**Background**

Small fabrication shops weld, cut and load parts by hand and struggle to find welders. We need a floor-mounted six-axis welding robot arm that carries a torch or a light gripper. It will stand in cells that already have a floor plate and a control cabinet.

**Goals**

- Carry 10 kg, with its centre of gravity up to 150 mm ahead of the tool face and 80 mm off its axis.
- Reach 1455 mm from the first axis to the wrist centre.
- Axes, counted from the floor:

| Axis | Range | Speed |
|---|---|---|
| 1 | ±170° | 149°/s |
| 2 | 153° forward, 92° back | 149°/s |
| 3 | 75° down, 100° up | 149°/s |
| 4 | ±190° | 280°/s |
| 5 | ±130° | 240°/s |
| 6 | ±360° | 520°/s |

- Return to a taught point within ±0.1 mm.
- Hold its pose when power fails, and still know its position after weeks switched off.
- If control fails, axes 1 to 3 must be caught mechanically at full speed with full payload.

**Constraints**

- Mass: 155 kg.
- Supply: 220 V, 4.3 kW rated. The cabinet holds the drives, brake supply and stop circuit. Its cable ends in a size 48B heavy-duty rectangular connector.
- Floor plate: four M12 anchors on 274 x 272 mm, and two 12 mm dowels 272 mm apart, each midway between two anchors.
- Tool face: ISO 9409-1-50-4-M6.
- Environment: indoor welding shop with spatter and dust; IP54; 0 to 45 °C.
- Volume: 300 a year.
- Factory cost: at most 7,000 US dollars, without the cabinet.

## Design

## What the second axis has to lift

The worst static case is the arm stretched out level. I place J2 253 mm ahead of J1 and 550 mm up, with 580 mm to J3. The forearm axis lies 140 mm above J3, and the wrist centre 606 mm along it. Reach is 253 + 580 + √(606² + 140²) = 1455 mm.

With estimated link masses, J2 holds:

- payload 98 N x 1.47 m
- wrist 44 N x 1.25 m
- forearm 118 N x 0.97 m
- elbow 167 N x 0.62 m
- upper arm 177 N x 0.29 m

Together that is about 470 N m, so every kilogram beyond the shoulder counts.

## Where the cables and motors go

| Choice | Taken | Alternative | Why it loses |
|---|---|---|---|
| Cables past J1 | Through the axis, in a 41 mm bore | Loop round the pedestal | 340° at 200 mm radius sweeps 1.2 m of cable through spatter |
| J1 motor | Beside the axis, geared 30 to 61 | On the axis | It blocks the cable bore |
| Cables past J2 and J3 | 50 mm conduit outside the arm | Hollow reducers | Two more offset gear pairs, against the cost aim |
| J5 motor | In the forearm, with a belt | In line with J5 | It would stand 180 mm off the centre plane; the covers reach 100 |
| Pedestal | Welded plate | Iron casting | Flat plates need no pattern or core |

## Six drives against their loads

| Axis | Holding load, N m | Motor x ratio, no losses | Reducer rated, N m | Motor rpm at full speed |
|---|---|---|---|---|
| J1 | none | 4.77 x 120 = 572 | 412 | 2979 |
| J2 | 470 | 4.77 x 121 = 577 | 600 | 3005 |
| J3 | 170 | 2.39 x 121 = 289 | 245 | 3005 |
| J4 | 30 | 1.27 x 80 = 102 | 63 | 3733 |
| J5 | 30 | 0.64 x 100 = 64 | 34 | 4000 |
| J6 | 8 | 0.32 x 50 = 16 | 16 | 4333 |

After 15 % losses J2 gives 490 N m, just above its load. J1 carries no weight but has to swing about 80 kg m²; its 1030 N m peak reaches 2.6 rad/s in 0.2 s.

J1 to J3 use cycloidal reducers whose own bearings carry the joint. J2's 1400 N m peak, with 604 N of arm and payload weight and about 920 N from speeding the arm up, both at 0.253 m, tilts J1's bearing with about 1790 N m. It is rated for 1850, which leaves 60 for the turret's own overhang. That has to be added up and tested; if it is more, J2's drive must cap the peak. J4 to J6 use sealed strain wave units with crossed rollers.

Two joints get a second bearing. A ball bearing carries the front of the J4 sleeve. At J5 the far bearing floats on its trunnion: a 20 K difference between wrist and forearm changes the 97 mm between the bearings by 0.042 mm.

## Links: light past the shoulder, iron below it

The upper arm is a hollow box, 54 mm thick and about 138 mm deep at the waist, with walls of 8 to 9 mm. J2's peak torque stresses it to 1400 N m / 90 cm³ = 16 MPa. Iron with the same walls would weigh 2.6 times as much, and J2 has only 20 N m left.

The turret is ductile iron so far. No axis has to lift it, and it takes the stop forces and both large reducers.

| Pieces | Material | Process | What it asks |
|---|---|---|---|
| Turret | Ductile iron | Sand cast, milled | 1.2° draft, 3 mm stock |
| Upper arm, elbow, forearm, wrist | Aluminium A356, aged to T6 | Sand cast with cores, machined | Openings for core prints |
| Forearm covers | Aluminium A356 | Sand cast | Machined rim |
| Pedestal | Mild steel S235 | Laser or plasma cut, welded | Foot and J1 seat cut after welding |
| Conduit boxes, turret cover | Steel DC01 | Laser cut, boxes folded | 2 and 3 mm sheet |
| J2 and J3 stop blocks | Steel C45 | Milled | Two set-ups on a five-axis mill |
| Cable tube, J4 sleeve, trunnion, tool flange | Steel C45 | Turned | Seats of seals and bearings ground |
| J4 cup, J6 housing and plate | Aluminium 6061-T6 | Turned | Pilots in one chucking |
| J1 gears | 16MnCr5 | Hobbed, case-hardened | Bores ground last |

Die casting can't form the hollow of the arm, which is wider than its openings, and at 300 a year its tools would weigh on each robot. Sand casting serves the cost aim.

## Catching a runaway arm

**J1.** A 22 mm steel pin stands in the way of a lug on the turret's neck. Peak drive torque puts 1030 / 0.112 = 9.2 kN on its tip, 40 mm from the holder. That is 353 MPa, below the 410 MPa yield of drawn C45. A full-speed hit, estimated at 315 J, folds the pin, which is then replaced.

**J2.** A steel wedge stands between two aluminium crush tubes, 36 x 55 mm. The estimated hit is 200 J. A polyurethane buffer of that size takes 196 J in 19 mm, but the arm's weight adds 470 N m x 19 mm / 115 mm = 78 J. A motor still at peak torque adds 1400 N m x 19 mm / 115 mm = 231 J, and no buffer thick enough for that fits the 42 mm between turret and arm.

With a wall of 1.72 mm and 180 MPa yield, a tube folds at about 18 x 180 MPa x 1.72² mm² x (34.3 / 1.72)^0.32 = 25 kN. Against (1400 + 470) N m / 0.115 m = 16.3 kN it stops 200 J in 23 mm; 70 % of the 43 mm between its steel ends, 30 mm, can fold. The joint turns by 11° meanwhile, so the tube has to be tested on that arc. A folded tube is replaced.

**J3.** The same layout has 25 x 30 mm tubes with a wall of 1.25 mm; the estimated hit is 40 J without the rotor. Polyurethane would take 51 J, but weight adds 170 N m x 10 mm / 87 mm = 20 J and J3's peak torque 610 N m x 10 mm / 87 mm = 70 J. The tubes fold at about 18 x 180 MPa x 1.25² mm² x (23.75 / 1.25)^0.32 = 13 kN. Against (610 + 170) N m / 0.087 m = 9 kN, they stop 40 J in 10 mm of the 12 that can fold, also to be tested. The other 2 mm take 8 J; if the rotor, still to be worked out, brings more, the tubes must be longer.

## Twelve cables through moving joints

Each motor has a power cable and an encoder cable. All twelve hang free for 0.57 m from the top of J1's cable tube to a clip in the pedestal, so 170° twists them by 300° a metre; I specify cables rated for 360.

The wrist's four wind 3.5 turns round the J4 sleeve. Over ±190° their coil changes from 47 mm radius to about 40 or 56. At the tight end the 18 mm bundle clears the sleeve by 1 mm at most, so the coil must be wound wider; the barrel's inner radius of 80 mm leaves room. The J6 pair lies slack for 0.33 m where it crosses J5.

Two lithium cells keep the encoder counts. The battery board, whose circuit isn't drawn, is to give each its own diode, so that one can be changed at a time.

## Building it and getting back in

1. Weld the pedestal, face the foot, then cut the J1 seat parallel to it.
2. Fit the J1 reducer to the turret, lower both, and drive six screws through holes in the foot. Bond in the cable tube and add the motor.
3. Fit the J2 reducer and stop, then the arm, screwed on through the motor bore, then the motor.
4. Add the elbow. Build the J4 drive on the bench, wind the wrist's cables on it and slide it in from the rear.
5. Add forearm, wrist, J6 unit and belt, then pull the other cables.

The J4 motor plugs into its reducer and comes off with four screws. A plug in the elbow box parts the wrist cables. Pairs of marks across the joints restore zero if an encoder loses count; a new motor needs a new calibration.

## Verdict on each target

| Target | Verdict |
|---|---|
| 10 kg at the stated offsets | Not shown: J2 is tightest, 470 of 490 N m on estimated masses. Weigh the links and get the motor's torque at 45 °C; without a margin J2 needs a larger motor. J1's bearing at J2's peak torque to be tested |
| Reach 1455 mm | Met, 1455 |
| Ranges | J1 and J6 met; the stops of J1 to J3 touch about 1° beyond their ranges. The cables' bending at J2 to J5 is to be tested |
| Speeds | Met; at J2 and J3 3000 rpm / 121 gives 148.8°/s, which is 149 to the whole degree. J1 needs 2979 of 3000 rpm, J4 to J6 at most 4333 of 5000 |
| ±0.1 mm | To be tested; J1's 0.16 mm gear play gives ±0.035 at the tool face |
| Hold pose | Met; J2's brake holds 14 x 121 = 1694 N m against 470; J6's, the tightest, 0.32 x 50 = 16 against 8 |
| Keep position | One 8.5 Ah cell at under 1 mA lasts over 8500 h; open until the battery board's circuit is drawn |
| Catch axes 1 to 3 | J1 and J3 to be tested. J2 missed: its crush tubes stop 200 J in 23 mm, but the hit tilts J1's bearing with 2.9 kN m against 1.85 rated |
| 155 kg | Missed, about 165: 52 + 61 + 18 + 17 + 12 + 4.5 |
| 220 V, 4.3 kW | Voltage met; power to be tested, since the motors add up to 4.45 kW; the controller must hold their sum to the supply's 4.3 |
| IP54, 0 to 45 °C | To be tested |
| Connector, floor plate, tool face | Met: size 48B; M12 anchors on 274 x 272 mm, 12 mm dowels 272 apart; four M6 on a 50 mm circle, 31.5 mm pilot |
| 7,000 dollars at 300 a year | Not costed; served by sand castings, welded pedestal and outside conduit. Drives and castings have to be quoted before release |

Weak spots, all still open:

- **Mass.** The iron turret accounts for the excess. The casting weighs 34 kg and would weigh 13 in aluminium, which would save 21 kg but weaken the stop seat and threads. The turret must still change to A356-T6, for 165 - 21 = 144 kg; a deeper stop seat, steel thread inserts and a J1 lug that still outlasts its pin have to be worked out, and the mass added up again with them.
- **J2 stop hit.** It puts 25 kN x 0.115 m = 2.9 kN m on J1's bearing, above its rating of 1.85. Its maker's momentary rating must cover that, or J1 needs a larger reducer in a wider neck. The bearing has to be checked after every hit.
- **J4 to J6** have only the controller's limits. A runaway J4 or J5 can tear its cables; the buyer has yet to say whether these axes need stops too.
- **Conduit boxes** have no gaskets; the cable sheaths and the sealed wrist socket are to keep water out there. If they fail the IP54 test, the hoods need gaskets.

The aluminium turret, a wider cable coil at J4 and a J1 bearing that is sure to bear the J2 stop hit must come before release; the model that follows has none of them yet.

design.py (build123d, millimetres) builds the pieces and their assembly, and ends with product, the parts list, where each made piece names the folder of its shop programs. Part 1 of 4:

FILE: design.py
"""Six-axis welding robot arm, 10 kg at 1455 mm. The arm points to -x; its upper arm is on the near side, -y."""
import math
from functools import cache
from typing import NamedTuple

from build123d import *


# ---------------------------------------------------------------- axes and pose
SHOULDER_X, SHOULDER_Z = -253, 550
UPPER_ARM, ELBOW_OFFSET, FOREARM, SEAM = 580, 140, 606, 225  # SEAM: from J3 to the J4 joint face
LEAN, RISE = 8.5, 19  # J2 back and J3 up
J1_RANGE, J2_FORWARD, J2_BACK, J3_DOWN, J3_UP, J4_RANGE, J5_RANGE, J6_RANGE = 170, 153, 92, 75, 100, 190, 130, 360
FORK = FOREARM - SEAM  # from the J4 joint face to J5

ARM_AT = Pos(SHOULDER_X, 0, SHOULDER_Z) * Rot(0, LEAN, 0)
ELBOW_AT = ARM_AT * Pos(0, 0, UPPER_ARM) * Rot(0, RISE, 0)
FOREARM_AT = ELBOW_AT * Pos(-SEAM, 0, ELBOW_OFFSET)
WRIST_AT = FOREARM_AT * Pos(-FORK, 0, 0)

# ---------------------------------------------------------------- shop standards
FIT, LEAD, STOCK, DRAFT = 0.03, 0.5, 3, 1.2  # play of a pilot, lead-in chamfer, machining stock, draft angle
SHAFT_GRIP, BORE_GRIP = 0.01, 0.02  # ball bearings: the middle of a k6 shaft and of an M7 bore
SHAFT_SLIP = 0.02  # a standing shaft that slides in its bearing: near the middle of g6
GASKET, FOAM, RUBBER = 1, 1.5, 1.25  # gaskets: squeezed, and free in foam and in rubber
SNUG = 0.5  # a rubber plug or sleeve is drawn so far into what it grips
PITCH = {3: 0.5, 4: 0.7, 5: 0.8, 6: 1, 8: 1.25, 10: 1.5, 12: 1.75}
CLEAR = {3: 3.4, 4: 4.5, 5: 5.5, 6: 6.6, 8: 9, 10: 11, 12: 13.5}
HEAD = {3: (5.5, 2.5), 4: (7, 3), 5: (8.5, 4), 6: (10, 5), 8: (13, 6), 10: (16, 8), 12: (18, 10)}  # ISO 4762: diameter, key
PORT, PORT_PITCH, PORT_FACE = 10, 1, 18  # grease ports for DIN 906 taper plugs, which seal in the thread
BIG_PIN, SMALL_PIN, PIN_PLAY = (8, 10, 6), (4, 6, 4), 0.1  # ISO 2338 dowels that clock each link: diameter, length in the tight hole and in the easy one
HUB_PIN, PIN_GRIP = (4, 5.5, 4.5), 0.01  # those of J4 to J6 are tight in the link; the strain wave units are ordered with the easy hole
LOW = (Align.CENTER, Align.CENTER, Align.MIN)


def up(z, x=0, y=0):
    return Plane((x, y, z), (1, 0, 0), (0, 0, 1))


def down(z, x=0, y=0):
    return Plane((x, y, z), (1, 0, 0), (0, 0, -1))


def near(y, x=0, z=0):
    return Plane((x, y, z), (1, 0, 0), (0, -1, 0))


def far(y, x=0, z=0):
    return Plane((x, y, z), (-1, 0, 0), (0, 1, 0))


def front(x, z=0, y=0):
    return Plane((x, y, z), (0, -1, 0), (-1, 0, 0))


def rear(x, z=0, y=0):
    return Plane((x, y, z), (0, 1, 0), (1, 0, 0))


def polar(r, angle):
    return r * math.cos(math.radians(angle)), r * math.sin(math.radians(angle))


def bolt_circle(pcd, count, start=0):
    return [polar(pcd / 2, start + 360 * k / count) for k in range(count)]


def grid(xs, ys):
    return [(x, y) for x in xs for y in ys]


def revolved(points):
    """A solid about z from (radius, z) points."""
    return Solid.revolve(Face(Wire.make_polygon([(r, 0, z) for r, z in points])), 360, Axis.Z)


def band(r0, r1, z0, z1):
    return [(r0, z0), (r1, z0), (r1, z1), (r0, z1)]


def broken(points, size=LEAD):
    """A closed, anticlockwise turning profile with its outside corners chamfered."""
    out = []
    for a, b, c in zip(points[-1:] + points, points, points[1:] + points[:1]):
        u, v = Vector(*b) - Vector(*a), Vector(*c) - Vector(*b)
        if b[0] and u.normalized().cross(v.normalized()).Z > 0.9 and min(u.length, v.length) > 2.1 * size:
            out += [tuple(Vector(*b) - u.normalized() * size)[:2], tuple(Vector(*b) + v.normalized() * size)[:2]]
        else:
            out.append(b)
    return out


class Holes(NamedTuple):
    """Like holes, drilled into the metal behind a plane. A blind thread is drilled three pitches deeper."""
    plane: Plane
    points: list
    d: float
    depth: float
    pitch: float = 0
    blind: bool = False
    counterbore: tuple = ()  # diameter, depth
    passage: float = 0  # depth of a drilled way that goes on under the thread
    ream: bool = False
    over: float = 0  # how far a curved face may stand over the plane

    @property
    def drill(self):
        return round(self.d - self.pitch + 0.01, 1)

    @property
    def before_reaming(self):
        return round(self.d - (0.2 if self.d <= 13 else 0.5), 1)

    @property
    def drilled(self):
        return self.passage or self.depth + 3 * self.pitch * self.blind

    def places(self, height=0):
        return [self.plane.location * Pos(x, y, height) for x, y in self.points]

    def tools(self):
        r, tip = self.drill / 2, self.drill * 0.3 * self.blind
        mouth = [(self.counterbore[0] / 2, 0), (self.counterbore[0] / 2, -self.counterbore[1]), (self.d / 2, -self.counterbore[1])] if self.counterbore else [(self.d / 2, self.over)]
        core = [(r, -self.depth), (r, -self.drilled)] if self.pitch and self.blind else []
        tool = revolved([(0, self.over), *mouth, (self.d / 2, -self.depth), *core, (0, -self.drilled - tip)])
        return [tool.moved(place) for place in self.places()]

    def threads(self):
        return [{"male": False, "d": self.d, "pitch": self.pitch, "from": list(a.position), "to": list(b.position)} for a, b in zip(self.places(), self.places(-self.depth))]


def tapped(plane, points, d, depth, blind=True):
    return Holes(plane, points, d, depth, PITCH[d], blind)


def reamed(plane, points, d, depth, blind=True):
    return Holes(plane, points, d, depth, blind=blind, ream=True)


def pin_seat(height, point, pin):
    """The tight hole of a dowel, in a face that looks up."""
    return reamed(up(height), [point], pin[0], pin[1])


def pin_socket(plane, height, point, pin):
    """The easy hole for it, in the link that lies on that face; plane places the dowel's piece in the link."""
    return reamed(Plane(plane.location * down(height, *point).location), [(0, 0)], pin[0] + PIN_PLAY, pin[2] + 1.5)


def hub_pin_seat(plane, unit):
    """The tight hole of a dowel, in the link on the hub of a strain wave unit; plane places the unit in the link."""
    return reamed(Plane(plane.location * down(unit.out, *unit.pin).location), [(0, 0)], HUB_PIN[0] - PIN_GRIP, HUB_PIN[1])


def zero_mark(plane):
    """One of two dimples that stand in line across a joint at its zero. They find the right turn of the motor, and its encoder the rest."""
    return Holes(plane, [(0, 0)], 3, 2, blind=True, over=1.5)


class Seat(NamedTuple):
    """A round machined pocket standing on its floor. core: the hole that is there before; mouth: height of its lead-in."""
    plane: Plane
    d: float
    height: float
    core: float = 0
    mouth: float = 0

    def tools(self):
        r = self.d / 2
        wall = [(r, self.mouth - LEAD), (r + LEAD, self.mouth), (0, self.mouth)] if self.mouth else [(r, self.height), (0, self.height)]
        return [revolved([(0, 0), (r, 0), *wall]).moved(self.plane.location)]


class Flat(NamedTuple):
    """A face milled down to its plane over a rectangle with round corners."""
    plane: Plane
    length: float
    width: float
    height: float
    corner: float = 11

    def tools(self):
        box = Face.make_rect(self.length, self.width)
        return [Solid.extrude(box.fillet_2d(self.corner, box.vertices()), (0, 0, self.height)).moved(self.plane.location)]


def machine(*features):
    """Takes each machined feature out of the part that is being built."""
    for feature in features:
        add(feature.tools(), mode=Mode.SUBTRACT)


def outline(points, radius=0):
    """A polygon with round corners; a third number gives a corner its own radius."""
    with BuildSketch() as sketch:
        with BuildLine():
            Polyline(*[p[:2] for p in points], close=True)
        make_face()
        for x, y, r in [(*p, radius)[:3] for p in points]:
            if r:
                fillet(sketch.vertices().sort_by_distance((x, y, 0))[0], r)
    face = sketch.face()
    return face if face.normal_at().Z > 0 else -face


def drafted(face, y0, y1, parting=0, draft=DRAFT):
    """A side outline (x, z) drawn from y0 to y1, with draft away from the parting."""
    with BuildPart() as prism:
        if y0 < parting:
            add(Solid.extrude_taper(face, (0, 0, parting - y0), draft))
        if y1 > parting:
            add(Solid.extrude_taper(face, (0, 0, y1 - parting), draft).mirror(Plane.XY))
    return prism.part.moved(near(parting).location)


def disc(r, x=0, y=0):
    return Face(Wire.make_circle(r)).moved(Pos(x, y))


def aside(r, angle, offset):
    """The point r out along a ray, and offset to its left."""
    return tuple(a + b for a, b in zip(polar(r, angle), polar(offset, angle + 90)))


def rectangle(x0, x1, y0, y1, r=0):
    return outline([(x0, y0), (x1, y0), (x1, y1), (x0, y1)], r)


def turned(points, plane=Plane.XY):
    return revolved(points).moved(plane.location)


# ---------------------------------------------------------------- bought drive units
class Motor(NamedTuple):
    """AC servo motor with brake and absolute encoder; its flange lies on z = 0 and its shaft points up."""
    frame: float
    length: float
    pilot: float
    pcd: float
    screw: int
    flange: float
    shaft: float
    shaft_length: float
    key: float
    cap: float
    cap_turn: float
    grams: float
    name: str

    @property
    def bolts(self):
        return bolt_circle(self.pcd, 4, 45)

    @property
    def plug(self):
        return 8 + self.frame / 10

    @property
    def sockets(self):
        return [Plane((self.frame / 2 + 4, side * 0.6 * self.plug, -0.53 * self.length), (0, 0, 1), (1, 0, 0)).location for side in (1, -1)]

    @property
    def cord(self):
        """Of the O-ring round its pilot."""
        return 2 if self.frame > 100 else 1.5

    def ring_seat(self, plane, over=0):
        """A step at the mouth of the pilot bore, in which the flange squeezes the O-ring by a quarter."""
        return Seat(plane.offset(-0.75 * self.cord), self.pilot + 2.8 * self.cord, 0.75 * self.cord + over, self.pilot)

    @property
    def end_thread(self):
        return tapped(up(self.shaft_length), [(0, 0)], *((6, 17) if self.shaft > 10 else (3, 9)))

    @property
    def bearings(self):
        return [Pos(0, 0, -at * self.length) for at in (0.11, 0.65)]


MAIN_MOTOR = Motor(130, 140, 110, 145, 8, 12, 22, 41, 6, 76, 45, 6700, "AC servo motor 130 frame, 220 V 1.5 kW, 4.77 N m, 14.3 N m peak, 3000 rpm, 24 V brake 14 N m, absolute encoder, oil seal")
J3_MOTOR = Motor(80, 140, 70, 90, 5, 8, 19, 35, 6, 76, 0, 3400, "AC servo motor 80 frame, 220 V 750 W, 2.39 N m, 7.2 N m peak, 3000 rpm, 24 V brake 3.2 N m, absolute encoder, oil seal")
J4_MOTOR = Motor(80, 125, 70, 90, 5, 8, 19, 35, 6, 76, 0, 2400, "AC servo motor 80 frame, 220 V 400 W, 1.27 N m, 3.8 N m peak, 5000 rpm, 24 V brake 2.5 N m, absolute encoder, oil seal")
J5_MOTOR = Motor(60, 110, 50, 70, 4, 6, 14, 30, 5, 57, 0, 1300, "AC servo motor 60 frame, 220 V 200 W, 0.64 N m, 1.9 N m peak, 5000 rpm, 24 V brake 1.3 N m, absolute encoder")
J6_MOTOR = Motor(40, 95, 30, 46, 4, 4, 8, 25, 3, 38, 0, 650, "AC servo motor 40 frame, 220 V 100 W, 0.32 N m, 0.95 N m peak, 5000 rpm, 24 V brake 0.32 N m, absolute encoder, oil seal")


class Cycloid(NamedTuple):
    """Cycloidal reducer; the back of its case flange lies on z = 0 and its carrier looks up."""
    od: float
    flange: float
    pcd: float
    screw: int
    pilot: float
    carrier: float
    carrier_pcd: float
    carrier_screws: int
    carrier_screw: int
    bore: float
    face_ring: float  # diameter of the O-ring in the carrier's face
    ratio: float
    grams: float
    name: str

    @property
    def bolts(self):
        return bolt_circle(self.pcd, 12, 15)

    @property
    def carrier_bolts(self):
        return bolt_circle(self.carrier_pcd, self.carrier_screws, 90)

    @property
    def carrier_threads(self):
        return tapped(up(RV_OUT), self.carrier_bolts, self.carrier_screw, 18, False)

    @property
    def pin(self):
        return polar(self.carrier_pcd / 2, 90 + 180 / self.carrier_screws)

    @property
    def race(self):
        return self.pilot / 2 - 9


RV_OUT, RV_BACK, RV_RECESS = 46, 20, 4  # carrier face above the seat, pilot below it, depth of the carrier in its link
J1_REDUCER = Cycloid(190, 24, 175, 8, 160, 128, 100, 6, 12, 49, 72, 59, 12500, "cycloidal reducer, single stage, hollow input shaft of 49 bore in two ball bearings, 190 mm, 59 to 1, 412 N m, 1030 N m peak, tilting moment 1850 N m")
J2_REDUCER = Cycloid(190, 24, 175, 8, 160, 128, 84, 6, 12, 19, 112, 121, 9300, "RV cycloidal reducer, 190 mm, 121 to 1, 600 N m, 1500 N m peak, tilting moment 2000 N m")
J3_REDUCER = Cycloid(145, 20, 133, 6, 120, 90, 64, 8, 10, 19, 46, 121, 4700, "RV cycloidal reducer, 145 mm, 121 to 1, 245 N m, 612 N m peak, tilting moment 882 N m")


class Wave(NamedTuple):
    """Strain wave unit, greased for life and closed by its output seal, its solid hub and the sealed bearing of its input; the front of its flange lies on z = 0 and its output looks up."""
    size: int
    od: float
    flange: float
    pcd: float
    screws: int
    screw: int
    body: float
    pilot: float
    out: float
    hub: float
    hub_pcd: float
    hub_screws: int
    hub_screw: int
    input_bearing: tuple
    ratio: int
    grams: float
    name: str

    @property
    def bolts(self):
        return bolt_circle(self.pcd, self.screws, 180 / self.screws)

    @property
    def hub_bolts(self):
        return bolt_circle(self.hub_pcd, self.hub_screws)

    @property
    def hub_threads(self):
        return tapped(up(self.out), self.hub_bolts, self.hub_screw, 11, False)

    @property
    def pin(self):
        return polar(self.hub_pcd / 2 + 7, 180 / self.hub_screws)

    @property
    def spline(self):
        return self.size * 1.27


J4_REDUCER = Wave(25, 107, 10, 96, 8, 5, 86, J4_MOTOR.pilot, 36, 68, 38, 8, 6, (30, 37), 80, 1500, "strain wave reducer, sealed unit 25 with crossed roller bearing and keyed input hub, 80 to 1, 63 N m")
J5_REDUCER = Wave(20, 93, 7, 82, 8, 4, 72, 60, 26, 56, 32, 8, 5, (15, 24), 80, 980, "strain wave reducer, sealed unit 20 with crossed roller bearing and input shaft, 80 to 1, 34 N m")
J6_REDUCER = Wave(17, 79, 8, 71, 6, 4, 63, J6_MOTOR.pilot, 26, 48, 22, 6, 4, (20, 27), 50, 680, "strain wave reducer, sealed unit 17 with crossed roller bearing and keyed input hub, 50 to 1, 16 N m")
WAVE_SPIGOT = 24  # blind centre bore of the J4 unit's output

OVERRUN, KEY_DEPTH, KEY_CORNER = 1, 5, 6  # degrees from the end of a range to the first touch; the key under a block


class Stop(NamedTuple):
    """A steel wedge, keyed into a pocket of its casting, between two crush tubes, its buffers. It is drawn about the joint's axis, on +x.
    At first touch each buffer lies as a chord of radius r, splay degrees from the block's middle."""
    angle: float
    r: float
    splay: float
    buffer: tuple  # diameter, length, stud, wall
    level: float  # of the buffers' axes over the seat
    span: tuple  # inner and outer radius of the block
    half: float
    height: float
    key: tuple  # radius of its middle, length, width
    screws: list
    screw: int
    ear: tuple  # outer radius and half width of the cast ear

    @property
    def holes(self):
        return Holes(up(self.height), self.screws, CLEAR[self.screw], self.height + KEY_DEPTH, counterbore=(HEAD[self.screw][0] + 2, self.screw + 1))

    @property
    def mark(self):
        return zero_mark(rear(self.span[1], self.height - 6))

    def on(self, seat):
        return Plane(seat.location * Rot(0, 0, self.angle))

    def seat(self, seat):
        """The face and the pocket that the block stands in, and its threads."""
        place, (middle, length, width) = self.on(seat).location, self.key
        return [Flat(Plane(place * Pos(middle + 2, 0)), length + 28, 2 * self.ear[1] + 14, STOCK + 1, KEY_CORNER),
                Flat(Plane(place * Pos(middle, 0, -KEY_DEPTH - 0.5)), length + 0.1, width + 0.1, KEY_DEPTH + 0.5, KEY_CORNER),
                tapped(Plane(place * Pos(0, 0, -KEY_DEPTH - 0.5)), self.screws, self.screw, 2 * self.screw + 2)]

    def foot(self, angle, side, draft=0):
        """Where the buffer about angle stands, looking anticlockwise (side 1) or clockwise; a cast face leans by its draft."""
        return Rot(0, 0, angle) * Pos(self.r, -side * self.buffer[1] / 2, self.level) * Rot(-side * (90 + draft), 0, 0)

    def stud(self, place):
        return tapped(Plane(place), [(0, 0)], self.buffer[2], 1.5 * self.buffer[2] + 1)


# At 149 degrees a second with 10 kg at full reach, rotors included, J2 brings 200 J and J3 40 J. Against weight and a motor at peak torque, the crush tubes stop that in
# 23 mm at 25 kN at J2, and 10 mm at 13 kN at J3. The key takes that force; the tipping moment puts 12.5 kN on an M10 and 19.5 kN on an M8, under their preloads.
J2_STOP = Stop(245, 115, 26.5, (36, 55, 8, 1.72), 22, (97, 130), 31, 38, (110, 20, 38), [(110, -12), (110, 12)], 10, (130, 31))
J3_STOP = Stop(200, 87, 17.5, (25, 30, 6, 1.25), 25, (75, 112), 15, 38, (95, 30, 16), [(87, 0), (103, 0)], 8, (115, 15))

# ---------------------------------------------------------------- pedestal
PLATE, FOOT, WALL = 15, 14, 12  # the foot is faced from 15 mm plate once it is welded
FOOT_LENGTH, FOOT_WIDTH, TOP_LENGTH, TOP_WIDTH, TOP_Z = 316, 300, 310, 280, 327
POST = TOP_Z - PLATE - FOOT  # height of the walls
POST_Z = FOOT + POST / 2
WALL_Y, WALL_FRONT, WALL_REAR = 122, -134, 150
THROAT_X, THROAT, MOUTH = -50, (106, 236), (76, 266)  # the C of the side plates
HAND_HOLE, HAND_HOLE_Z = 60, 272  # in the front plate, for the key of J1's drain plug
ANCHORS, ANCHOR_HOLE = grid((-137, 137), (-136, 136)), 14
FOOT_DOWELS = reamed(down(0), [(0, y) for y in (-136, 136)], 12, FOOT, False)  # they locate the robot on its floor plate
DRIVER_HOLE, DRIVER_PITCH = 20, 1.5  # for the driver of the J1 screws; plugs shut the four in the connector box
DRIVER_PLUGS = [point for point in J1_REDUCER.carrier_bolts if point[0] > -1]
FOOT_HOLES = [Holes(down(0), ANCHORS, ANCHOR_HOLE, FOOT), Holes(down(0), [point for point in J1_REDUCER.carrier_bolts if point not in DRIVER_PLUGS], DRIVER_HOLE - DRIVER_PITCH, FOOT),
              Holes(down(0), DRIVER_PLUGS, DRIVER_HOLE, FOOT, DRIVER_PITCH)]
BOX_FRONT, BOX_REAR, BOX_HALF, SHEET = -24, 83, 106, 3
FRAME, FRAME_WINDOW = 6, (164, 261)  # carries the panel's gasket and threads
PANEL_Z, PANEL_HEIGHT, PANEL_WIDTH, PANEL_THICK = POST_Z, 281, 208, 6
PANEL_SCREWS = grid((-91, 91), (-125, 0, 125))
PLUG_Z, PLUG_LENGTH, PLUG_WIDTH, PLUG_FLANGE = 143, 132, 90, 4  # heavy-duty connector, size 48B
PLUG_SCREWS, PLUG_CUTOUT = grid((-35, 35), (-74, 74)), (82, 120)
FRAME_AT = rear(BOX_REAR, PANEL_Z)
PANEL_AT = FRAME_AT.offset(FRAME + GASKET)
PLUG_AT = rear(PANEL_AT.origin.X + PANEL_THICK, PLUG_Z)
FRAME_THREADS = tapped(up(FRAME), PANEL_SCREWS, 5, FRAME, False)
PANEL_THREADS = tapped(up(PANEL_THICK), [(x, y + PLUG_Z - PANEL_Z) for x, y in PLUG_SCREWS], 6, PANEL_THICK, False)
STUD_D, STUD_LENGTH, STUD_THREAD = {3: 5, 5: 7.1}, 10, 7.5  # tapped weld studs, so that no screw pierces the box
CELL_D, CELL_LENGTH, CELL_X, STORE_Y = 26, 50, -38, 92  # two ER26500 cells on the panel's inside
HOLDER_WALL, HOLDER_SCREWS = 2, [(-35, 0), (35, 0)]
BOARD_X, BOARD_LENGTH, BOARD_WIDTH, BOARD_THICK = 45, 66, 46, 1.6
BOARD_SCREWS, BOARD_HOLE = grid((-28, 28), (-18, 18)), 3.2
BOARD_PLUGS = {"J1": (-15, 13), "J2": (-15, -2), "J3": (0, -16)}  # cell A, cell B, encoders
BOARD_AT = PANEL_AT.location * down(-STUD_LENGTH, BOARD_X, STORE_Y).location

# ---------------------------------------------------------------- J1
J1_FACE = TOP_Z - RV_RECESS
J1_SEAT = J1_FACE + RV_OUT
MODULE, PINION_TEETH, GEAR_TEETH, BACKLASH = 2, 30, 61, 0.08
J1_MOTOR_Y, DECK_Z = MODULE * (PINION_TEETH + GEAR_TEETH) / 2, 432
GEAR_Z, GEAR_WIDTH, GEAR_BORE = J1_SEAT + RV_BACK + 6, 14, 55
GEAR_R, PINION_R = MODULE * (GEAR_TEETH + 2) / 2, MODULE * (PINION_TEETH + 2) / 2
PINION_WIDTH, PINION_LENGTH, PINION_HUB, KEY_RISE = 16, 32, 36, 2.8
GEAR_HOLES = Holes(up(GEAR_WIDTH), bolt_circle(68, 6), CLEAR[5], GEAR_WIDTH, counterbore=(10, 6))
PINION_SET_SCREW = tapped(far(PINION_HUB / 2, z=PINION_LENGTH - 8), [(0, 0)], 5, 9, False)
GEAR_PROFILE = broken([(GEAR_BORE / 2, 0), (GEAR_R, 0), (GEAR_R, GEAR_WIDTH), (GEAR_BORE / 2, GEAR_WIDTH)])
PINION_PROFILE = broken([(MAIN_MOTOR.shaft / 2, 0), (PINION_R, 0), (PINION_R, PINION_WIDTH), (PINION_HUB / 2, PINION_WIDTH), (PINION_HUB / 2, PINION_LENGTH), (MAIN_MOTOR.shaft / 2, PINION_LENGTH)])
CASE_LID, AIR_DOME = GEAR_Z + GEAR_WIDTH + 5, DECK_Z - 7  # the grease stands to the top of the gears; the breather opens into the dome above them
TUBE_D, TUBE_BORE, TUBE_COLLAR, TUBE_SEAL = 45, 41, 50, (45, 62, 8)  # the cable tube is bonded into the turret and turns in a seal in the top plate
TOP_FLOOR = PLATE - RV_RECESS
TUBE_Z, TUBE_TOP = J1_FACE - TUBE_SEAL[2] + 0.5, DECK_Z + 12  # its mouth lies above the drain of the well
TUBE_LENGTH, TUBE_STEP, TUBE_SEAT = TUBE_TOP - TUBE_Z, DECK_Z - TUBE_Z, TUBE_D - FIT
TUBE_PROFILE = broken([(TUBE_BORE / 2, 0), (TUBE_SEAT / 2 - 0.8, 0), (TUBE_SEAT / 2, 3), (TUBE_SEAT / 2, TUBE_STEP), (TUBE_COLLAR / 2, TUBE_STEP), (TUBE_COLLAR / 2, TUBE_STEP + 3), (TUBE_D / 2, TUBE_STEP + 3),
                       (TUBE_D / 2, TUBE_LENGTH), (TUBE_BORE / 2, TUBE_LENGTH)])
J1_DRAIN, DRAIN_RING = (-J1_REDUCER.carrier_pcd / 2, 0), (12, 1.5)  # from the lowest point of the grease room, through carrier and top plate
INDEX_Y, INDEX_LENGTH, INDEX_HEIGHT = -126, 56, 21  # the block on the top plate carries the fixed zero mark
INDEX_MARK = zero_mark(far(INDEX_HEIGHT / 2, z=WALL / 2))
# The stop is a pin that bends, opposite a lug on the neck. Over its lever of 40 it stays straight to 10.7 kN, more than the 9.2 kN of the drive's peak torque,
# and folds before the short lug gives, taking up full speed with 10 kg at full reach. A bent pin is drawn out and replaced.
STOP_PIN_D, STOP_PIN_R, STOP_PIN_Z, STOP_PIN_HEAD = 22, 112, 13, (25, 5)
STOP_LUG_WIDTH, STOP_LUG_R, STOP_LUG_TOP, STOP_LUG_ROOT = 14, 120, 351, 2
HOLDER_Y, HOLDER_LENGTH, HOLDER_DEPTH, HOLDER_HEIGHT, TONGUE_HALF = 152, 60, 34, 32, 40
STOP_PIN_LENGTH = HOLDER_Y + HOLDER_DEPTH - STOP_PIN_R
STOP_PIN_PROFILE = broken([(0, -STOP_PIN_LENGTH), ((STOP_PIN_D - FIT) / 2, -STOP_PIN_LENGTH), ((STOP_PIN_D - FIT) / 2, 0), (STOP_PIN_HEAD[0] / 2, 0), (STOP_PIN_HEAD[0] / 2, STOP_PIN_HEAD[1]), (0, STOP_PIN_HEAD[1])])
HOLDER_BORE = reamed(far(HOLDER_DEPTH, z=STOP_PIN_Z), [(0, 0)], STOP_PIN_D, HOLDER_DEPTH, False)
HOLDER_THREAD = tapped(up(HOLDER_HEIGHT, 0, HOLDER_DEPTH / 2), [(0, 0)], 8, HOLDER_HEIGHT - STOP_PIN_Z - STOP_PIN_D / 2 + 1, False)
TOP_CORE = 34
TOP_SEATS = [Seat(up(TOP_FLOOR), J1_REDUCER.carrier, RV_RECESS, TOP_CORE, RV_RECESS), Seat(up(TOP_FLOOR - TUBE_SEAL[2]), TUBE_SEAL[1], TUBE_SEAL[2], TOP_CORE, TUBE_SEAL[2]),
             Seat(up(0), TUBE_BORE + 1, TOP_FLOOR - TUBE_SEAL[2], TOP_CORE, TOP_FLOOR - TUBE_SEAL[2]), Seat(up(TOP_FLOOR - 0.75 * DRAIN_RING[1], *J1_DRAIN), DRAIN_RING[0] + 2 * DRAIN_RING[1], 0.75 * DRAIN_RING[1])]
TOP_HOLES = Holes(up(TOP_FLOOR), J1_REDUCER.carrier_bolts, CLEAR[12], TOP_FLOOR)
TOP_PIN_HOLE = pin_socket(down(RV_OUT + TOP_FLOOR), RV_OUT, J1_REDUCER.pin, BIG_PIN)
TOP_PORT = Holes(down(0, *J1_DRAIN), [(0, 0)], PORT, TOP_FLOOR - 1, PORT_PITCH)
TOP_DRAINS = Holes(up(PLATE), [polar(88, a) for a in (135, 225)], CLEAR[6], PLATE)  # under the turret's neck, clear of the connector box

# ---------------------------------------------------------------- turret
NECK_R, NECK_BORE, NECK_Z, BODY_Z, BODY_R, BODY_FAR, TURRET_WALL = 110, 196, TOP_Z + 2, 372, 114, 170, 8
SLOPE, SLOPE_Z = 20, 512  # the top falls to the rear
SHELF_X, SHELF_Y, SHELF_WIDTH = 128, 40, 70  # the conduit box stands so far over that the arm, laid back, passes it
SHOULDER_R, SHOULDER_FAR, MOTOR_POCKET = 97, 6, 174
RV_Y = -76  # seat of the J2 and J3 reducers
J2_MOTOR_Y = -28
LUG_X = 149
NIPPLE_X, NIPPLE_Y, NIPPLE_Z = 135, -24, 414
CREST_X, TOP_SINK = -152, 1.5  # front end of the sloping top, which is cast so far under the shelf


def slope(x):
    return SLOPE_Z - x * math.tan(math.radians(SLOPE))


class ConduitBox(NamedTuple):
    length: float
    depth: float
    height: float
    screws: list
    slot: tuple = ()

    @property
    def width(self):
        return self.length - 2 * HOOD_SHEET - 1

    @property
    def leg(self):
        return self.height - 2 * HOOD_SHEET - 0.5

    @property
    def socket_threads(self):
        return tapped(up(SHEET), [(side * (self.slot[0] / 2 + 6), 0) for side in (-1, 1)], 3, SHEET, False)

    @property
    def hood_threads(self):
        return tapped(far(self.depth / 2), grid((14 - self.length / 2, self.length / 2 - 14), (self.height - 13,)), 3, SHEET, False)


HOOD_SHEET, HOOD_TAB, FITTING_Z, FITTING_HOLE, GROMMET_Z, GROMMET_HOLE = 2, 20, 39, 50.5, 35, 36
TURRET_BOX = ConduitBox(98, 100, 78, [(-8, -20), (-8, 16)])
ELBOW_BOX = ConduitBox(86, 90, 78, [(0, -27), (0, 27)], (54, 30))
TURRET_BOX_AT = Plane(Pos(SHELF_X, SHELF_Y, slope(SHELF_X)) * Rot(0, SLOPE, 0))
J2_AT, J2_BACK_AT = near(RV_Y, SHOULDER_X, SHOULDER_Z), far(J2_MOTOR_Y, SHOULDER_X, SHOULDER_Z)
TOP_NEAR, TOP_FAR = (Plane(Pos(0, 0, SLOPE_Z - TOP_SINK) * Rot(0, SLOPE, 0) * Rot(side * DRAFT, 0, 0)) for side in (1, -1))  # the two halves of the sloping top
TURRET_COVER, TURRET_COVER_SCREWS = 2, [(-136, -60), (95, -42)]
# To be lifted, the robot stands with J2 at 0 and J3 75 degrees down: its centre of gravity then lies under these two threads for M12 eyebolts
LIFTING_THREADS = [tapped(plane, [(-144, y)], 12, 21) for plane, y in ((TOP_NEAR, -28), (TOP_FAR, 28))]
J2_PORTS = [up(SHOULDER_Z + SHOULDER_R - 2, SHOULDER_X, -52), down(SHOULDER_Z - SHOULDER_R - 2, SHOULDER_X, -52)]
J1_PORTS = [up(DECK_Z + 6, -44, -30), up(NIPPLE_Z, NIPPLE_X, NIPPLE_Y), rear(LUG_X - 0.4, NIPPLE_Z - 18, NIPPLE_Y)]  # breather, filling nipple, and the end of the drilled way under it
JACKING_HOLES = Holes(down(J1_SEAT), [polar(J1_REDUCER.pcd / 2, a) for a in (60, 120)], 7.5, DECK_Z + STOCK - J1_SEAT)  # to hold it on the mill and to drive the reducer out; plugged


def port(plane, depth):
    return Holes(plane, [(0, 0)], PORT, 10, PORT_PITCH, True, passage=depth)


def main_motor_threads(plane):
    """Drilled short, so that they end in the wall of the grease room."""
    return Holes(plane, MAIN_MOTOR.bolts, 8, 10, PITCH[8], True, passage=12.5)


TUBE_BORE_SEAT = Seat(up(CASE_LID), TUBE_D, DECK_Z - CASE_LID, TUBE_D - 2 * STOCK, DECK_Z - CASE_LID)
J1_PILOT_DEPTH = RV_BACK + 7  # runs out past the floor of the gear case
TURRET_BELOW = [
    Seat(down(NECK_Z), 2 * NECK_R + 16, STOCK + 1, NECK_BORE - 10),
    Seat(down(J1_SEAT), NECK_BORE, J1_SEAT - NECK_Z, J1_REDUCER.pilot - 10),
    Seat(down(J1_SEAT + J1_PILOT_DEPTH), J1_REDUCER.pilot, J1_PILOT_DEPTH, J1_REDUCER.pilot - 14, J1_PILOT_DEPTH),
    tapped(down(J1_SEAT), J1_REDUCER.bolts, 8, 13),
    Seat(J2_PORTS[1], PORT_FACE, 30), port(J2_PORTS[1], 28)]
TURRET_ABOVE = [
    Flat(up(DECK_Z, 0, J1_MOTOR_Y), 134, 134, STOCK + 1), Seat(up(DECK_Z), 62, STOCK + 1, TUBE_D),
    Seat(up(DECK_Z - 6, 0, J1_MOTOR_Y), MAIN_MOTOR.pilot, 6, MAIN_MOTOR.pilot - 8, 6 - 0.75 * MAIN_MOTOR.cord), MAIN_MOTOR.ring_seat(up(DECK_Z, 0, J1_MOTOR_Y)),
    main_motor_threads(up(DECK_Z, 0, J1_MOTOR_Y)),
    Seat(J1_PORTS[0], PORT_FACE + 8, STOCK + 1), port(J1_PORTS[0], 15), Seat(J1_PORTS[1], PORT_FACE, 6), port(J1_PORTS[1], 17),
    Seat(J2_PORTS[0], PORT_FACE, 4), port(J2_PORTS[0], 24)]
TURRET_NEAR = [
    Seat(J2_AT, 2 * SHOULDER_R + 8, STOCK + 1, J2_REDUCER.pilot - 10),
    Seat(J2_AT.offset(-RV_BACK - 1), J2_REDUCER.pilot, RV_BACK + 1, J2_REDUCER.pilot - 10, RV_BACK + 1),
    tapped(J2_AT, J2_REDUCER.bolts, 8, 13), *J2_STOP.seat(J2_AT)]
TURRET_FAR = [
    Seat(J2_BACK_AT, MOTOR_POCKET - 4, STOCK + 1, MAIN_MOTOR.pilot - 8),
    Seat(J2_BACK_AT.offset(-19), MAIN_MOTOR.pilot, 19, MAIN_MOTOR.pilot - 8, 19 - 0.75 * MAIN_MOTOR.cord), MAIN_MOTOR.ring_seat(J2_BACK_AT, 2.5),
    main_motor_threads(J2_BACK_AT)]
FILLING_WAY = port(J1_PORTS[2], 80)
TIE_HOLES = [Holes(near(-7), grid((-148, -122), (578,)), CLEAR[6], 12), Holes(near(0), [(124, 443)], 7.5, SHELF_WIDTH)]  # for cable ties and for holding it on the mill
WELL_DRAINS = [Holes(far(BODY_FAR, z=DECK_Z + 1), [(0, 0)], 8, 13, blind=True), Holes(down(BODY_Z, -135), [(0, 0)], CLEAR[6], 12)]  # the first with its sill under the motor deck
TURRET_TOP = [tapped(TOP_NEAR, TURRET_COVER_SCREWS[:1], 6, 12), tapped(TOP_NEAR, TURRET_COVER_SCREWS[1:], 6, 14, False), *LIFTING_THREADS, zero_mark(near(-NECK_R, 0, STOP_LUG_TOP + 6))]
TURRET_SLOPE = [Flat(Plane(TURRET_BOX_AT.location * Pos(-18, SHELF_WIDTH / 2 - SHELF_Y, 0)), 78, SHELF_WIDTH + 20, STOCK + 1), tapped(TURRET_BOX_AT, TURRET_BOX.screws, 6, 11)]

# ---------------------------------------------------------------- upper arm
ARM_INNER = RV_Y - RV_OUT + RV_RECESS
ARM_OUTER, ARM_EDGE, ARM_WALL = ARM_INNER - 54, 8, 8
ARM_SHOULDER_R, ARM_ELBOW_R, ARM_WAIST, ARM_BLEND = 110, 88, (72, 67), 240
ARM_PARTING = ARM_OUTER + ARM_EDGE + 1
ARM_WINDOWS, ARM_WINDOW_D, ARM_RIBS = (155, 300, 445), 60, (228, 372)  # core openings and bulkheads
ARM_NOTCH = (14, 3)  # in the front of the shoulder: width, depth
J2_BACK_TOUCH, J2_FORWARD_TOUCH = J2_STOP.angle + J2_STOP.splay + J2_BACK + OVERRUN - 360, J2_STOP.angle - J2_STOP.splay - J2_FORWARD - OVERRUN  # where the buffers lie on the arm
J3_UP_TOUCH, J3_DOWN_TOUCH = J3_STOP.angle - J3_STOP.splay - J3_UP - OVERRUN, J3_STOP.angle + J3_STOP.splay + J3_DOWN + OVERRUN
ARM_BUFFERS = [(J2_STOP, near(RV_Y).location * J2_STOP.foot(J2_FORWARD_TOUCH, 1, DRAFT)),
               *[(J3_STOP, near(RV_Y, 0, UPPER_ARM).location * J3_STOP.foot(angle, side, DRAFT)) for angle, side in ((J3_UP_TOUCH, 1), (J3_DOWN_TOUCH, -1))]]
BLOCK_BUFFER = J2_STOP.foot(J2_STOP.splay, 1)  # the buffer for J2 going back sits on the block
CLAMP_Y, CLAMP_SCREW, SPARE_HOLES = ARM_OUTER - 7, 32, 29
CLAMPS = [Plane(near(CLAMP_Y, 0, z).location * Rot(0, 0, turn)) for z, turn in ((146, 14), (450, 0))]
ARM_J2, ARM_J3 = far(ARM_INNER - RV_RECESS), far(ARM_INNER - RV_RECESS, 0, UPPER_ARM)
ARM_J3_HOLES = Holes(near(ARM_OUTER, 0, UPPER_ARM), J3_REDUCER.carrier_bolts, CLEAR[10], ARM_INNER - RV_RECESS - ARM_OUTER, counterbore=(18, 11))
ARM_DRAINS = Holes(near(ARM_OUTER), [(-6, 176), (-12, 300), (-2, 424)], CLEAR[6], ARM_WALL)  # under the conduit
ARM_INSIDE = [Seat(ARM_J2, J2_REDUCER.carrier, RV_RECESS, 40, RV_RECESS), Seat(ARM_J3, J3_REDUCER.carrier, RV_RECESS, 30, RV_RECESS), tapped(ARM_J2, J2_REDUCER.carrier_bolts, 12, 27)]
ARM_PIN_HOLES = [pin_socket(near(RV_Y, 0, z), RV_OUT, rv.pin, BIG_PIN) for rv, z in ((J2_REDUCER, 0), (J3_REDUCER, UPPER_ARM))]
ARM_EDGE_HOLES = [stop.stud(place) for stop, place in ARM_BUFFERS] + [
    zero_mark(Plane(stop.on(near(ARM_INNER - 6, 0, z)).location * rear(r - 0.8).location)) for stop, r, z in ((J2_STOP, ARM_SHOULDER_R, 0), (J3_STOP, ARM_ELBOW_R, UPPER_ARM))]
ARM_OUTSIDE = [ARM_J3_HOLES] + [feature for plane, side in zip(CLAMPS, (-1, 1)) for feature in (
    Flat(Plane(plane.location * Pos(0, side * SPARE_HOLES / 2, 0)), 96, 68, STOCK + 1),
    tapped(plane, grid((-CLAMP_SCREW, CLAMP_SCREW), (0, side * SPARE_HOLES)), 6, 18, False))]
CONDUIT_D, CONDUIT_BORE, CONDUIT_RIB, CONDUIT_WALL, CONDUIT_PITCH, CLAMP_RISE, CLAMP_WIDTH = 50, 42, 3, 1, 7, 29, 22

# ---------------------------------------------------------------- elbow
BARREL_R, BARREL_WALL, BARREL_REAR, BOSS_R, WEB = 87, 7, 58, 83, 12
J3_AT, J3_MOTOR_AT = near(RV_Y), far(16)
J3_PORTS = [far(WEB - 2, -54), far(WEB - 2, 0, -54)]
ELBOW_BOX_AT = up(ELBOW_OFFSET + BARREL_R + 2, -13)
J4_BEARING, J4_SEAL, J4_BEARING_DEPTH, J4_BORE_DEPTH = (80, 100, 10), (80, 100, 10), 22, 28  # the outer ring slides into a through bore, finds its own place and is bonded there
CUP_PILOT, CUP_PLAY, CUP_D, CUP_BORE, CUP_FLANGE, CUP_DEPTH, CUP_FLOOR = 140, 0.15, 136, 124, 8, 56, 12
CUP_LENGTH, CUP_SCREWS = CUP_DEPTH + CUP_FLOOR, bolt_circle(158, 4)
CUP_AT = rear(BARREL_REAR + CUP_FLANGE - CUP_LENGTH, ELBOW_OFFSET)


def motor_bore(motor, thickness):
    """The profile of a plate's bore, downward, that takes a motor's pilot from one side and its reducer's from the other, each on an O-ring."""
    r, seat = motor.pilot / 2, motor.ring_seat(Plane.XY)
    return [(seat.d / 2, thickness), (seat.d / 2, thickness - seat.height), (r, thickness - seat.height), (r, seat.height), (seat.d / 2, seat.height), (seat.d / 2, 0)]


CUP_PROFILE = broken([(CUP_D / 2, 0), (CUP_D / 2, CUP_LENGTH - CUP_FLANGE - 8), ((CUP_PILOT - CUP_PLAY) / 2, CUP_LENGTH - CUP_FLANGE - 8), ((CUP_PILOT - CUP_PLAY) / 2, CUP_LENGTH - CUP_FLANGE),
                      (BARREL_R, CUP_LENGTH - CUP_FLANGE), (BARREL_R, CUP_LENGTH), (CUP_BORE / 2, CUP_LENGTH), (CUP_BORE / 2, CUP_FLOOR), *motor_bore(J4_MOTOR, CUP_FLOOR)], 0.3)
CUP_HOLES = [tapped(down(0), J4_REDUCER.bolts, 5, CUP_FLOOR, False), tapped(down(0), J4_MOTOR.bolts, 5, CUP_FLOOR, False), Holes(up(CUP_LENGTH), CUP_SCREWS, CLEAR[5], CUP_FLANGE)]
ELBOW_NEAR = [
    Seat(J3_AT, 2 * BOSS_R + 6, STOCK + 1, J3_REDUCER.pilot - 10),
    Seat(J3_AT.offset(-RV_BACK - 1), J3_REDUCER.pilot, RV_BACK + 1, J3_REDUCER.pilot - 10, RV_BACK + 1),
    tapped(J3_AT, J3_REDUCER.bolts, 6, 17), *J3_STOP.seat(J3_AT)]
ELBOW_FAR = [
    Flat(J3_MOTOR_AT, 96, 96, STOCK + 1), Seat(J3_MOTOR_AT.offset(-19), J3_MOTOR.pilot, 19, J3_MOTOR.pilot - 10), J3_MOTOR.ring_seat(J3_MOTOR_AT), tapped(J3_MOTOR_AT, J3_MOTOR.bolts, 5, 10),
    *[feature for plane in J3_PORTS for feature in (Seat(plane, PORT_FACE, 6), port(plane, 15))]]
ELBOW_FRONT = [Seat(front(-SEAM, ELBOW_OFFSET), 2 * BARREL_R + 6, STOCK + 1, 88), Seat(front(J4_BORE_DEPTH - SEAM, ELBOW_OFFSET), J4_BEARING[1] + FIT, J4_BORE_DEPTH, 88, J4_BORE_DEPTH)]
ELBOW_REAR = [
    Seat(rear(BARREL_REAR, ELBOW_OFFSET), 2 * BARREL_R + 2, CUP_FLANGE + 2, CUP_PILOT - 10), Seat(rear(BARREL_REAR - 26, ELBOW_OFFSET), CUP_PILOT, 26, CUP_PILOT - 10, 26),
    tapped(rear(BARREL_REAR, ELBOW_OFFSET), CUP_SCREWS, 5, 14)]
ELBOW_TOP = [Flat(ELBOW_BOX_AT, 102, 106, STOCK + 1), tapped(ELBOW_BOX_AT, ELBOW_BOX.screws, 6, 18, False),
             Holes(ELBOW_BOX_AT, ELBOW_BOX.socket_threads.points, 5, 2, blind=True)]
ELBOW_MARK = zero_mark(up(ELBOW_OFFSET + BARREL_R, 10 - SEAM))

# ---------------------------------------------------------------- J4 sleeve
J4_AT = Plane(CUP_AT.location * down(-J4_REDUCER.flange).location)
SLEEVE_AT = Plane(J4_AT.location * Pos(0, 0, J4_REDUCER.out))
SLEEVE_D, SLEEVE_BORE, SLEEVE_FLOOR, SLEEVE_COLLAR, SLEEVE_RECESS, GAP = 62, 50, 10, 86, 3, 1
SLEEVE_LENGTH = SEAM + GAP + SLEEVE_RECESS + SLEEVE_AT.origin.X
SLEEVE_STEP = SEAM - J4_BEARING_DEPTH + SLEEVE_AT.origin.X
SLEEVE_SEAT, SLEEVE_BOLTS = J4_BEARING[0] + SHAFT_GRIP, bolt_circle(66, 8)
SLEEVE_PROFILE = broken([(0, -3), ((WAVE_SPIGOT - FIT) / 2, -3), ((WAVE_SPIGOT - FIT) / 2, 0), (SLEEVE_D / 2, 0), (SLEEVE_D / 2, SLEEVE_STEP - 6), (SLEEVE_D / 2 + 2, SLEEVE_STEP - 4), (SLEEVE_COLLAR / 2, SLEEVE_STEP - 4), (SLEEVE_COLLAR / 2, SLEEVE_STEP),
                         (SLEEVE_SEAT / 2, SLEEVE_STEP), (SLEEVE_SEAT / 2, SLEEVE_LENGTH), (SLEEVE_BORE / 2, SLEEVE_LENGTH), (SLEEVE_BORE / 2, SLEEVE_FLOOR), (0, SLEEVE_FLOOR)])
SLEEVE_PIN = polar(33, 22.5)
CLIP_SHEET, CLIP_WIDTH, CLIP_GAP = 1.5, 12, 7  # rubber-lined P-clips: thickness, width, and from the screw to the loop
TRUNK_BUNDLE, WRIST_BUNDLE, J6_BUNDLE, BASE_BUNDLE = 27, 18, 14, 34
SLEEVE_CLIP_Z, SLEEVE_CLIP_TURN = 90, 21  # the clip's loop lies in line with the window
SLEEVE_CLIP_AT = Plane(Rot(0, 0, SLEEVE_CLIP_TURN) * far(SLEEVE_D / 2, z=SLEEVE_CLIP_Z).location * Rot(0, 0, 180))
SLEEVE_HUB_PIN_HOLE = hub_pin_seat(up(-J4_REDUCER.out), J4_REDUCER)
SLEEVE_HOLES = [Holes(down(0), J4_REDUCER.hub_bolts, CLEAR[6], SLEEVE_FLOOR), tapped(up(SLEEVE_LENGTH), SLEEVE_BOLTS, 6, 16), tapped(SLEEVE_CLIP_AT, [(0, 0)], 4, 6.5, False),
                SLEEVE_HUB_PIN_HOLE, pin_seat(SLEEVE_LENGTH, SLEEVE_PIN, SMALL_PIN)]
SLEEVE_WINDOW = Flat(Plane((0, 12, 123), (0, 0, 1), (0, 1, 0)), 48, 34, 20)

# ---------------------------------------------------------------- forearm, from the J4 joint face
ROOT_ROWS = [(GAP - STOCK, -86, 86, 86), (30, -86, 86, 86), (62, -85, 86, 85), (92, -81, 86, 82), (118, -76, 82, 78), (140, -70, 71, 73), (175, -60, 50, 62)]  # along, bottom, top, half width
ROOT_WALL, ROOT_PLATE, COLLAR = 7, 15, 10

SLAB_HALF, SLAB_CORNER, LAND_Y, FORK_Y, FLOOR_Y, POCKET_HALF, CROTCH = 67, 42, 76, 56, 63, 49, FORK - 122
ACCESS, CROTCH_WALL = 80, 8  # opening through which the root screws are driven
COVER_HALF, COVER_HEIGHT, COVER_ROUND, COVER_WALL, COVER_SEAT = 65, 22, 20, 4, 9
COVER_PANEL, COVER_PANEL_RISE = (40, COLLAR + 26, 16), 1  # the raised flat on its crown: half height, start, corner
GASKET_EDGE, GASKET_WINDOW = (COVER_HALF, COLLAR + 1.5, SLAB_CORNER - 1), (POCKET_HALF + 0.5, 25, 27)  # half height, start, corner
COVER_SCREWS = grid((-FORK, 164 - FORK, 328 - FORK), (-55, 55))
BELT_PITCH, BELT_TEETH, BELT_WIDTH, MOTOR_TEETH, WRIST_TEETH = 5, 100, 9, 20, 25
PULLEY_HUB, PULLEY_FACE, PULLEY_Y = 6, 11, -73.5
MOTOR_PULLEY_R, WRIST_PULLEY_R = (teeth * BELT_PITCH / (2 * math.pi) for teeth in (MOTOR_TEETH, WRIST_TEETH))
BELT_RUN = BELT_PITCH * (BELT_TEETH - (MOTOR_TEETH + WRIST_TEETH) / 2) / 2
BELT_CENTRES = BELT_RUN - (WRIST_PULLEY_R - MOTOR_PULLEY_R) ** 2 / (2 * BELT_RUN)
J5_AT, J5_MOTOR_AT, TRUNNION_AT = near(-FLOOR_Y, -FORK), near(-FLOOR_Y, BELT_CENTRES - FORK), far(FLOOR_Y, -FORK)
MOTOR_PLATE, MOTOR_PLATE_SCREWS, MOTOR_PLATE_SLOT = (76, 92, 5), grid((-18, 18), (-39, 39)), (-2, 10)  # the plate slides 10 toward the wrist, of which the belt needs 7 to pass the flanges
MOTOR_PLATE_FEATURES = [Seat(up(0), J5_MOTOR.pilot, MOTOR_PLATE[2], J5_MOTOR.pilot - 2, MOTOR_PLATE[2]), tapped(up(MOTOR_PLATE[2]), J5_MOTOR.bolts, 4, MOTOR_PLATE[2], False)]
J5_BEARING, WRIST_HALF = (50, 65, 7), 54
TRUNNION_PILOT, TRUNNION_BORE, TRUNNION_D, TRUNNION_FLANGE, TRUNNION_BOLTS = 56, 42, 76, 5, bolt_circle(66, 4, 45)
TRUNNION_SEAT, TRUNNION_STEP = J5_BEARING[0] - SHAFT_SLIP, WRIST_HALF - 0.5 - FLOOR_Y  # the inner ring floats on its seat, in mounting paste, 0.5 off the step: the reducer alone locates the wrist
TRUNNION_PROFILE = broken([(TRUNNION_BORE / 2, TRUNNION_STEP - 8), (TRUNNION_SEAT / 2, TRUNNION_STEP - 8), (TRUNNION_SEAT / 2, TRUNNION_STEP), ((TRUNNION_PILOT - FIT) / 2, TRUNNION_STEP),
                           ((TRUNNION_PILOT - FIT) / 2, 0), (TRUNNION_D / 2, 0), (TRUNNION_D / 2, TRUNNION_FLANGE), (TRUNNION_BORE / 2, TRUNNION_FLANGE)])
TRUNNION_HOLES = Holes(up(TRUNNION_FLANGE), TRUNNION_BOLTS, CLEAR[4], TRUNNION_FLANGE)
FORK_WALL, LAND_LENGTH = FLOOR_Y - FORK_Y, FORK + SLAB_HALF + 12 - COLLAR
FOREARM_NEAR = [
    Flat(near(-LAND_Y, -COLLAR - LAND_LENGTH / 2), LAND_LENGTH, 160, 12),
    Seat(J5_AT, J5_REDUCER.od + 2, STOCK, 62), Seat(J5_AT.offset(-FORK_WALL - 1), J5_REDUCER.body, FORK_WALL + 1, 62, FORK_WALL + 1), tapped(J5_AT, J5_REDUCER.bolts, 4, FORK_WALL, False),
    Flat(Plane(J5_MOTOR_AT.location * Pos(-sum(MOTOR_PLATE_SLOT) / 2, 0)), MOTOR_PLATE[0] + 18, MOTOR_PLATE[1] + 3, STOCK), tapped(J5_MOTOR_AT, MOTOR_PLATE_SCREWS, 4, FORK_WALL, False),
    tapped(near(-LAND_Y), COVER_SCREWS, 4, 12)]
FOREARM_CLIP_AT = Plane(far(FLOOR_Y + 2, -127, -39).location * Rot(0, 0, 90))
FOREARM_FAR = [
    Flat(far(LAND_Y, -COLLAR - LAND_LENGTH / 2), LAND_LENGTH, 160, 12),
    Seat(TRUNNION_AT, TRUNNION_D + 4, STOCK, 46), Seat(TRUNNION_AT.offset(-FORK_WALL - 1), TRUNNION_PILOT, FORK_WALL + 1, 46, FORK_WALL + 1), tapped(TRUNNION_AT, TRUNNION_BOLTS, 4, FORK_WALL, False),
    tapped(far(LAND_Y), [(-x, z) for x, z in COVER_SCREWS], 4, 12), tapped(FOREARM_CLIP_AT, [(0, 0)], 4, FORK_WALL + 2, False)]
ROOT_SEAT = -GAP - SLEEVE_RECESS
FOREARM_ROOT = [
    Seat(rear(-GAP), 2 * BARREL_R + 4, STOCK + 1, 42), Seat(rear(ROOT_SEAT), SLEEVE_SEAT + FIT, SLEEVE_RECESS, 42, SLEEVE_RECESS),
    Seat(rear(-ROOT_PLATE - STOCK), SLEEVE_BORE, ROOT_PLATE + STOCK + ROOT_SEAT, 42), Holes(rear(ROOT_SEAT), SLEEVE_BOLTS, CLEAR[6], ROOT_PLATE + STOCK + ROOT_SEAT),
    pin_socket(Plane((ROOT_SEAT, 0, 0), (0, 1, 0), (-1, 0, 0)), 0, SLEEVE_PIN, SMALL_PIN)]
FOREARM_MARKS = [zero_mark(up(ROOT_ROWS[0][2], -10)), zero_mark(front(1.3 - FORK - SLAB_HALF, 0, -FLOOR_Y))]
ROOT_BACK_FACE = Seat(front(-ROOT_PLATE), 80, STOCK + 1)
COVER_HOLES = Holes(up(COVER_HEIGHT), COVER_SCREWS, CLEAR[4], COVER_HEIGHT, counterbore=(8, COVER_HEIGHT - COVER_SEAT))
COVER_FACE = Flat(down(0, -COLLAR - LAND_LENGTH / 2), LAND_LENGTH + 20, 160, STOCK)

# ---------------------------------------------------------------- wrist, from the wrist centre
WRIST_REAR_R, WRIST_DEEP, WRIST_NOSE, WRIST_WALL, WRIST_BORE = 58, 63, 78, 7, 82
J5_FACE, J5_WALL = J5_REDUCER.out - FLOOR_Y, 8
WRIST_GLAND, WRIST_GLAND_Y = 48, 36  # bore of the rubber insert that grips the J6 cables
WRIST_RELIEF = WRIST_HALF - J5_BEARING[2] - 2.5
NOSE_D, NOSE_LENGTH, NOSE_SPIGOT, NOSE_BOLTS, J6_SEAL = 104, 35, 3, bolt_circle(93, 6), (60, 80, 8)
NOSE_AT, J6_AT = front(-WRIST_NOSE), front(NOSE_SPIGOT - WRIST_NOSE)
NOSE_PROFILE = broken([(J6_REDUCER.body / 2, -NOSE_SPIGOT), ((WRIST_BORE - FIT) / 2, -NOSE_SPIGOT), ((WRIST_BORE - FIT) / 2, 0), (NOSE_D / 2, 0), (NOSE_D / 2, NOSE_LENGTH),
                       (J6_SEAL[1] / 2, NOSE_LENGTH), (J6_SEAL[1] / 2, NOSE_LENGTH - J6_SEAL[2] - 1), (J6_REDUCER.body / 2, NOSE_LENGTH - J6_SEAL[2] - 1)])
NOSE_SINK = 3  # of the screws' heads, which so lie 7 under the tool's face and clear an adapter on the flange's rim
NOSE_HOLES = [Holes(up(NOSE_LENGTH), NOSE_BOLTS, CLEAR[4], NOSE_LENGTH, counterbore=(8, NOSE_SINK)), zero_mark(up(NOSE_LENGTH, 0, 45))]  # the flange's pin hole is the other mark
NOSE_THREADS = tapped(down(-NOSE_SPIGOT), J6_REDUCER.bolts, 4, 9)
J6_PLATE = 10
J6_PLATE_AT = J6_AT.offset(-J6_REDUCER.flange - J6_PLATE)
J6_PLATE_PROFILE = broken([(J6_REDUCER.od / 2, 0), (J6_REDUCER.od / 2, J6_PLATE), *motor_bore(J6_MOTOR, J6_PLATE)], 0.3)
J6_PLATE_HOLES = [Holes(up(J6_PLATE), J6_REDUCER.bolts, CLEAR[4], J6_PLATE), tapped(up(J6_PLATE), J6_MOTOR.bolts, 4, J6_PLATE, False)]
FLANGE_D, FLANGE_PCD, FLANGE_RECESS, FLANGE_RECESS_DEPTH, FLANGE_LENGTH, FLANGE_RIM = 63, 50, 31.5, 6, 20, 7  # ISO 9409-1-50-4-M6
FLANGE_AT = J6_AT.offset(J6_REDUCER.out)
FLANGE_PROFILE = broken([(0, 0), (J6_REDUCER.hub / 2, 0), (J6_REDUCER.hub / 2, -2), (J6_SEAL[0] / 2, -2), (J6_SEAL[0] / 2, FLANGE_LENGTH - FLANGE_RIM), (FLANGE_D / 2, FLANGE_LENGTH - FLANGE_RIM), (FLANGE_D / 2, FLANGE_LENGTH),
                         (FLANGE_RECESS / 2, FLANGE_LENGTH), (FLANGE_RECESS / 2, FLANGE_LENGTH - FLANGE_RECESS_DEPTH), (0, FLANGE_LENGTH - FLANGE_RECESS_DEPTH)])
FLANGE_HOLES = [Holes(up(FLANGE_LENGTH - FLANGE_RECESS_DEPTH), J6_REDUCER.hub_bolts, CLEAR[4], FLANGE_LENGTH - FLANGE_RECESS_DEPTH, counterbore=(8, 6)), tapped(up(FLANGE_LENGTH), bolt_circle(FLANGE_PCD, 4, 45), 6, 10)]
FLANGE_PIN_HOLE = reamed(up(FLANGE_LENGTH), [polar(FLANGE_PCD / 2, 90)], 6, 8)
FLANGE_HUB_PIN_HOLE = hub_pin_seat(up(-J6_REDUCER.out), J6_REDUCER)
WRIST_HUB_PIN_HOLE = hub_pin_seat(far(-FLOOR_Y), J5_REDUCER)
WRIST_NEAR = [
    Seat(near(J5_FACE - 2), J5_REDUCER.body + 3, STOCK, 16), Seat(near(J5_FACE), J5_REDUCER.hub, 2, 16, 2),
    Holes(near(J5_FACE), J5_REDUCER.hub_bolts, CLEAR[5], J5_WALL + STOCK), WRIST_HUB_PIN_HOLE]
WRIST_FAR = [
    Seat(far(WRIST_HALF - 1 - J5_BEARING[2]), J5_BEARING[1] - BORE_GRIP, J5_BEARING[2] + 1, WRIST_GLAND - 2 * STOCK, J5_BEARING[2] + 1),
    Seat(far(WRIST_RELIEF), J5_BEARING[1] - 6, 1.5, WRIST_GLAND - 2 * STOCK),  # the shoulder bears on the outer ring only
    Seat(far(WRIST_GLAND_Y - 1), WRIST_GLAND, WRIST_RELIEF - WRIST_GLAND_Y + 1, WRIST_GLAND - 2 * STOCK, WRIST_RELIEF - WRIST_GLAND_Y + 1),
    Seat(far(J5_FACE + J5_WALL), 46, STOCK, 16)]
WRIST_FRONT = [Seat(NOSE_AT, NOSE_D + 6, STOCK + 1, 70), Seat(NOSE_AT.offset(-27), WRIST_BORE, 27, 50, 27), tapped(NOSE_AT, NOSE_BOLTS, 4, 12)]
WRIST_MARK = zero_mark(near(1.5 - WRIST_HALF, 6 - WRIST_NOSE))


# ================================================================ castings: outer body, cored room, machined features
def stop_ear(stop, x=0, z=0):
    return rectangle(stop.span[0] - 20, stop.ear[0], -stop.ear[1], stop.ear[1], 6).moved(Pos(x, z) * Rot(0, 0, stop.angle))
